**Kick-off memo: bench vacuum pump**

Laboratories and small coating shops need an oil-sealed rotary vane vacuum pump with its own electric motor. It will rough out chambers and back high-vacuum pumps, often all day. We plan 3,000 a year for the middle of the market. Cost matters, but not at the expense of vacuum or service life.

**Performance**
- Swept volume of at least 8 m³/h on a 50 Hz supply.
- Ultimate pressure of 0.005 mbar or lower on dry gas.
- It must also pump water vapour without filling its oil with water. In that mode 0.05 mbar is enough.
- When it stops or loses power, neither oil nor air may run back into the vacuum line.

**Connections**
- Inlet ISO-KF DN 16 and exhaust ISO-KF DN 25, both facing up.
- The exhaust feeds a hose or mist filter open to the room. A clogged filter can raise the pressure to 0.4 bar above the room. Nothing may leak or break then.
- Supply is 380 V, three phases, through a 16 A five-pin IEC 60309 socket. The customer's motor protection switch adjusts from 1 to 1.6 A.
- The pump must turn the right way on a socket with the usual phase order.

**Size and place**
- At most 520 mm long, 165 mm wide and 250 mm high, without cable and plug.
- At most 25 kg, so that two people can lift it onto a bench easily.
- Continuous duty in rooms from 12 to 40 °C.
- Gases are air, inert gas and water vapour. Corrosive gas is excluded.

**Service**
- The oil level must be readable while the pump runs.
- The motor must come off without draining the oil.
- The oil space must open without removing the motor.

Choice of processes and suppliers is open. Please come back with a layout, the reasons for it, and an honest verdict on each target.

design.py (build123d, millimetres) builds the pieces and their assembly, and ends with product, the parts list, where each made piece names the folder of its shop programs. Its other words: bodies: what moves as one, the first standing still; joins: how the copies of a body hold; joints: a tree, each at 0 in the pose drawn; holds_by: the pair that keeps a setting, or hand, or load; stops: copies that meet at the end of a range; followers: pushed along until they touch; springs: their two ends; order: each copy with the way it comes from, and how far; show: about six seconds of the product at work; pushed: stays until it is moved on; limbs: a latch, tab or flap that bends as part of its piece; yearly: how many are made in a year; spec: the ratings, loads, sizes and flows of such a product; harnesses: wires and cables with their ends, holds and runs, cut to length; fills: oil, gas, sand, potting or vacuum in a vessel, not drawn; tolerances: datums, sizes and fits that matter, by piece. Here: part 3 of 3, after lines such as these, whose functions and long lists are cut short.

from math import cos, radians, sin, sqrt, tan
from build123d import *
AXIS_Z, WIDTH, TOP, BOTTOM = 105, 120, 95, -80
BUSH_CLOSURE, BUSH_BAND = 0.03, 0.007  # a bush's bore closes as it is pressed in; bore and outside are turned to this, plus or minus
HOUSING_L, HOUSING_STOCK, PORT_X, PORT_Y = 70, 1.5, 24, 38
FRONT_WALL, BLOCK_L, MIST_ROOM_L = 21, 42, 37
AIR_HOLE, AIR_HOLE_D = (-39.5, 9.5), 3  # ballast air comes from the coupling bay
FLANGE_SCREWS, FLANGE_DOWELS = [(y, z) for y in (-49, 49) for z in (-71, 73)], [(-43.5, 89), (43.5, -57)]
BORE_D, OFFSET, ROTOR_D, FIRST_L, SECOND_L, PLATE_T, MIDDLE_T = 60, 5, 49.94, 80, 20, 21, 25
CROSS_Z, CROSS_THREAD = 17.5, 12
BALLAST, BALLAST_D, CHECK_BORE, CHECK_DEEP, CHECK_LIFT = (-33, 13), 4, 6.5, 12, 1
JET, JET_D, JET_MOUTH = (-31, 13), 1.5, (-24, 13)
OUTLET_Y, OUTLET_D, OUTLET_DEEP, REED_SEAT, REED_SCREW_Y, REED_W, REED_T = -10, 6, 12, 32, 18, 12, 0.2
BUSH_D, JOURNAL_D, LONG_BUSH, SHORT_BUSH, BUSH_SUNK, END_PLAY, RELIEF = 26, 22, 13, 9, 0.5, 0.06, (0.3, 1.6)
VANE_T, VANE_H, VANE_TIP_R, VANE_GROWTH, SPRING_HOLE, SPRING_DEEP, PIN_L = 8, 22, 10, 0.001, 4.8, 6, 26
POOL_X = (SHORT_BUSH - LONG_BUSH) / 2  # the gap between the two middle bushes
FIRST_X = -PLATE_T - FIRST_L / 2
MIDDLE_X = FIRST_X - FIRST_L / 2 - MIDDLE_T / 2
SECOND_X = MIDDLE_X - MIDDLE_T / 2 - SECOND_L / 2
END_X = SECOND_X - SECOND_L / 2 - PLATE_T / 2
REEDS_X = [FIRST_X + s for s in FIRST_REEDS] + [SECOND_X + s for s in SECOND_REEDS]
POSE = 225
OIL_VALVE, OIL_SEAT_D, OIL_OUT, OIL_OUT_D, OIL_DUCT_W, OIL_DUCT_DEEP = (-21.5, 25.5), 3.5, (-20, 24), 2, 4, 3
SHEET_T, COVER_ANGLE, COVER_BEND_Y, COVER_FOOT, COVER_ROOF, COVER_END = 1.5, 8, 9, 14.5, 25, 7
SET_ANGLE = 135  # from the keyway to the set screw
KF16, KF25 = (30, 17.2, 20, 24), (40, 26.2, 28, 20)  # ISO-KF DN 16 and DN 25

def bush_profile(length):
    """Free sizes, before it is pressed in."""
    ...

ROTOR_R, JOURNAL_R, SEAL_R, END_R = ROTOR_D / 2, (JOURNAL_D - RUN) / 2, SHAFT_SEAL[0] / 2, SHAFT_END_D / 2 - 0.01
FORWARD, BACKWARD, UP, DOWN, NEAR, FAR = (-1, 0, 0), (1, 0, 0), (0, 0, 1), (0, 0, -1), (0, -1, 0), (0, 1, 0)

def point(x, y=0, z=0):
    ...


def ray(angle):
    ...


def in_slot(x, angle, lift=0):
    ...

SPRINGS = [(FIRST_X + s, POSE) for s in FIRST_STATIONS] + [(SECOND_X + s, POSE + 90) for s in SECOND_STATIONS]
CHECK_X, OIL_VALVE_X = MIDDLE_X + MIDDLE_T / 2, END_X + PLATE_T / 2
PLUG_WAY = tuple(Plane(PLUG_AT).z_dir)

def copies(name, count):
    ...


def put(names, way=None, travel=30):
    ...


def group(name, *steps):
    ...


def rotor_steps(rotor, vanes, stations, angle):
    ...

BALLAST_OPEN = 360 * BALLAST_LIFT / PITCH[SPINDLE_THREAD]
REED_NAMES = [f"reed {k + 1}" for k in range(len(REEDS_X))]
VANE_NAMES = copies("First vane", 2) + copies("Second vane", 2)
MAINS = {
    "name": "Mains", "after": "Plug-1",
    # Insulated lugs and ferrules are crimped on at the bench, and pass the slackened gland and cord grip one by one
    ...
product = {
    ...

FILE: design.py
    "springs": [
        *[{"copy": f"Vane spring-{k + 1}", "from": [f"vane {1 if x > MIDDLE_X else 3}", in_slot(x, a, SPRING_DEEP).position], "to": [f"vane {2 if x > MIDDLE_X else 4}", in_slot(x, a + 180, SPRING_DEEP).position]} for k, (x, a) in enumerate(SPRINGS)],
        {"copy": "Check spring-1", "from": ["frame", point(CHECK_X - CHECK_DEEP, *BALLAST)], "to": ["poppet", point(CHECK_X - 2, *BALLAST)]},
        {"copy": "Oil spring-1", "from": ["frame", point(OIL_VALVE_X + CHECK_DEEP, *OIL_VALVE)], "to": ["oil poppet", point(OIL_VALVE_X + 2, *OIL_VALVE)]},
    ],
    "harnesses": [MAINS],
    "order": [
        put("Base-1"), put(copies("Foot", 4), DOWN), put("Housing-1", UP), put(copies("Base washer", 4), DOWN), put(copies("Base screw", 4), DOWN),
        put(["Inlet duct ring-1", "Ballast duct ring-1", "Case ring-1", *copies("Stack dowel", 2)], FORWARD), put(copies("Flange dowel", 2), BACKWARD),
        put("Baffle-1", FORWARD), put(copies("Lock washer", 8)[6:], FORWARD), put(copies("Baffle screw", 2), FORWARD),
        # The stack is built and tried on the bench. Shafts pass their seals on fitting sleeves, and a band holds the vanes in until their stator is on
        group("stack", put("Drive plate-1"), put("Long bush-1", BACKWARD), put("Stage seal-1", FORWARD),
              group("first rotor", *rotor_steps("First rotor-1", "First vane", (1, 2), POSE)), put("@first rotor", FORWARD, 100),
              put("First stator-1", FORWARD, 120), put(copies("First stator screw", 4), BACKWARD, 40),
              group("second stage", put("Middle plate-1"), put("Long bush-2", BACKWARD), put("Short bush-1", FORWARD), put("Duct plug-1", FAR),
                    group("second rotor", *rotor_steps("Second rotor-1", "Second vane", (3,), POSE + 90)), put("@second rotor", FORWARD, 60),
                    put("Second stator-1", FORWARD, 60), put(copies("Second stator screw", 2), FORWARD), put("Check spring-1", BACKWARD), put("Check poppet-1", BACKWARD)),
              put("@second stage", FORWARD, 50), put("Oil spring-1", FORWARD), put("Check poppet-2", FORWARD),
              group("end plate", put("End plate-1"), put("Short bush-2", BACKWARD), put("Stage seal-2", BACKWARD)), put("@end plate", FORWARD, 50), put(copies("Stack screw", 4), FORWARD, 90),
              put("Oil vane-1", FORWARD), put("Oil pump lid-1", FORWARD), put(copies("Lock washer", 6)[3:], FORWARD), put(copies("Lid screw", 3), FORWARD),
              put(copies("Reed", 3), UP), put("Valve cover-1", UP), put(copies("Lock washer", 3), UP), put(copies("Reed screw", 3), UP)),
        put("@stack", FORWARD, 70), put(copies("Mount washer", 4), FORWARD, 160), put(copies("Mount screw", 4), FORWARD, 190), put("Shaft seal-1", BACKWARD, 70),
        put("Inlet strainer-1", UP, 60), put(copies("Port ring", 2), UP),
        group("ports", put("Port clamp-1"), put("Inlet port-1", FAR, 40), put("Exhaust port-1", NEAR, 40)),
        put("@ports", UP, 40), put("Clamp washer-1", UP), put("Clamp screw-1", UP, 40),
        group("knob", put("Ballast spindle-1"), put("Ballast knob-1", FAR, 40), put("Spindle ring-1", FAR), put("Seat pad-1", FAR)), put("@knob", NEAR, 40), put("Stop screw-1", BACKWARD, 50),
        {"put": ["Key-1"], "path": [[5 * v for v in ray(POSE)], [60, 0, 0]]},
        put("Coupling hub-1", BACKWARD, 60), put("Set screw-1", FAR, 70), put("Spider-1", BACKWARD, 40),
        put("Oil case-1", FORWARD, 190), put(copies("Case sleeve", 4), BACKWARD), put(copies("Case screw", 4), BACKWARD, 110),
        group("motor", put(["Motor-1", "Motor shaft-1", "Rating plate-1", "Reset button-1", "Terminal board-1", *copies("Terminal stud", 3)]),
              put("Motor flange-1", FORWARD, 50), put(copies("Motor screw", 4), FORWARD), put("Fan guard-1", FORWARD),
              put("Fan-1", FORWARD, 50), put("Coupling hub-2", FORWARD, 50), put("Set screw-2", ray(POSE + 60 + SET_ANGLE), 100)),
        put("@motor", BACKWARD, 70),
        *[{"put": [f"{name}-{k + 1}"], "path": [[back_by, 0, 0], [0, y, 0]]} for name, back_by in (("Flange washer", 10), ("Flange screw", 40)) for k, (y, z) in enumerate(FLANGE_SCREWS)],
        put("Plug ring-1", UP), put("Oil plug-1", UP), put(["Plug ring-2", "Plug ring-3"], FORWARD), put("Oil plug-2", FORWARD), put(["Sight glass-1", "Sight pane-1"], FORWARD), put("Warning label-1", FORWARD),
        put("Centring ring-1", UP),
        # The cable is wired while box and plug are open
        put("Cable gland-1", FAR), put(["Plug-1", *copies("Plug pins", 4), "Earth pin-1"], UP), put("Plug hood-1", PLUG_WAY),
        put("Earth lock washer-1", UP, 40), put("Earth screw-1", UP, 50), put(copies("Terminal washer", 3), UP, 40), put(copies("Terminal nut", 3), UP, 40),
        put("Box gasket-1", UP), put("Box lid-1", UP), put(copies("Box screw", 2), UP),
    ],
    "show": [{"move": {"ballast": BALLAST_OPEN}, "seconds": 1.2},
             *[{"move": {"shaft": 720 * turns, "oil valve": CHECK_LIFT, "check": CHECK_LIFT * lift, **dict.fromkeys(REED_NAMES, COVER_ANGLE * lift)}, "seconds": 1.7, "steady": True}
               for turns, lift in ((1, 1), (2, 0))],
             {"move": {"oil valve": 0}, "seconds": 0.5}, {"move": {"ballast": 0}, "seconds": 1}],
    "limbs": [{"name": REED_NAMES[k], "of": name, "box": [[-REED_W, OUTLET_Y - REED_W, -1], [REED_W, COVER_BEND_Y, 1]], "at": point(REEDS_X[k], COVER_BEND_Y, REED_SEAT + REED_T), "axis": FORWARD, "range": [0, COVER_ANGLE]}
              for k, name in enumerate(copies("Reed", 3))],
    "tolerances": {name: {"features": [{"at": [-r, 0, length / 2], "size": [-BUSH_BAND, BUSH_BAND], "ra": 0.8} for r, z in bush_profile(length)[-2:]]}
                   for name, length in (("Long bush", LONG_BUSH), ("Short bush", SHORT_BUSH))},
    "fills": [{"in": "Oil case-1", "of": "mineral oil", "litres": 0.65}],
    "spec": {
        "size": [None, None, 226], "grams": 21000, "volts": 380, "watts": 370, "rpm": 1500, "mbar": 0.002, "range_c": [12, 70], "meets": ["air", "water vapour", "mineral oil"],
        "vacuum": ["Inlet port-1", "Housing-1", "Drive plate-1", "First stator-1", "Middle plate-1", "Second stator-1", "End plate-1",
                   "Inlet strainer-1", "Long bush-2", "Short bush-1", *copies("Stage seal", 2), "First rotor-1", "Second rotor-1", *VANE_NAMES],
        "mates": [["Inlet port-1", "KF16 flange", point(PORT_X, PORT_Y, TOP + KF16[3]), UP], ["Exhaust port-1", "KF25 flange", point(PORT_X, -PORT_Y, TOP + KF25[3]), UP]],
        "loads": [{"joint": "shaft", "newton_metres": 2.5}, {"in": "Oil case-1", "bar": 0.5}],
        "flows": [
            {"of": "air", "bar": 1, "in": point(PORT_X, PORT_Y, TOP + KF16[3] - 3), "out": point(FIRST_X, ROTOR_R + 2, -OFFSET)},
            {"of": "air", "bar": 0.5, "in": point(SECOND_X, OUTLET_Y, REED_SEAT - 5), "out": point(PORT_X, -PORT_Y, TOP + KF25[3] - 3), "open": {"reed 3": COVER_ANGLE}, "shut": {"reed 3": 0}},
            {"of": "air", "bar": 1, "in": point(BLOCK_L - 2, *AIR_HOLE), "out": point(MIDDLE_X - MIDDLE_T / 2 + 1, *JET), "open": {"ballast": BALLAST_OPEN, "check": CHECK_LIFT}, "shut": {"ballast": 0, "check": CHECK_LIFT}},
            {"of": "mineral oil", "bar": 2, "in": point(END_X, *OIL_VALVE), "out": point(MIDDLE_X + POOL_X, 0, CROSS_Z), "open": {"oil valve": CHECK_LIFT}, "shut": {"oil valve": 0}},
        ],
    },
}
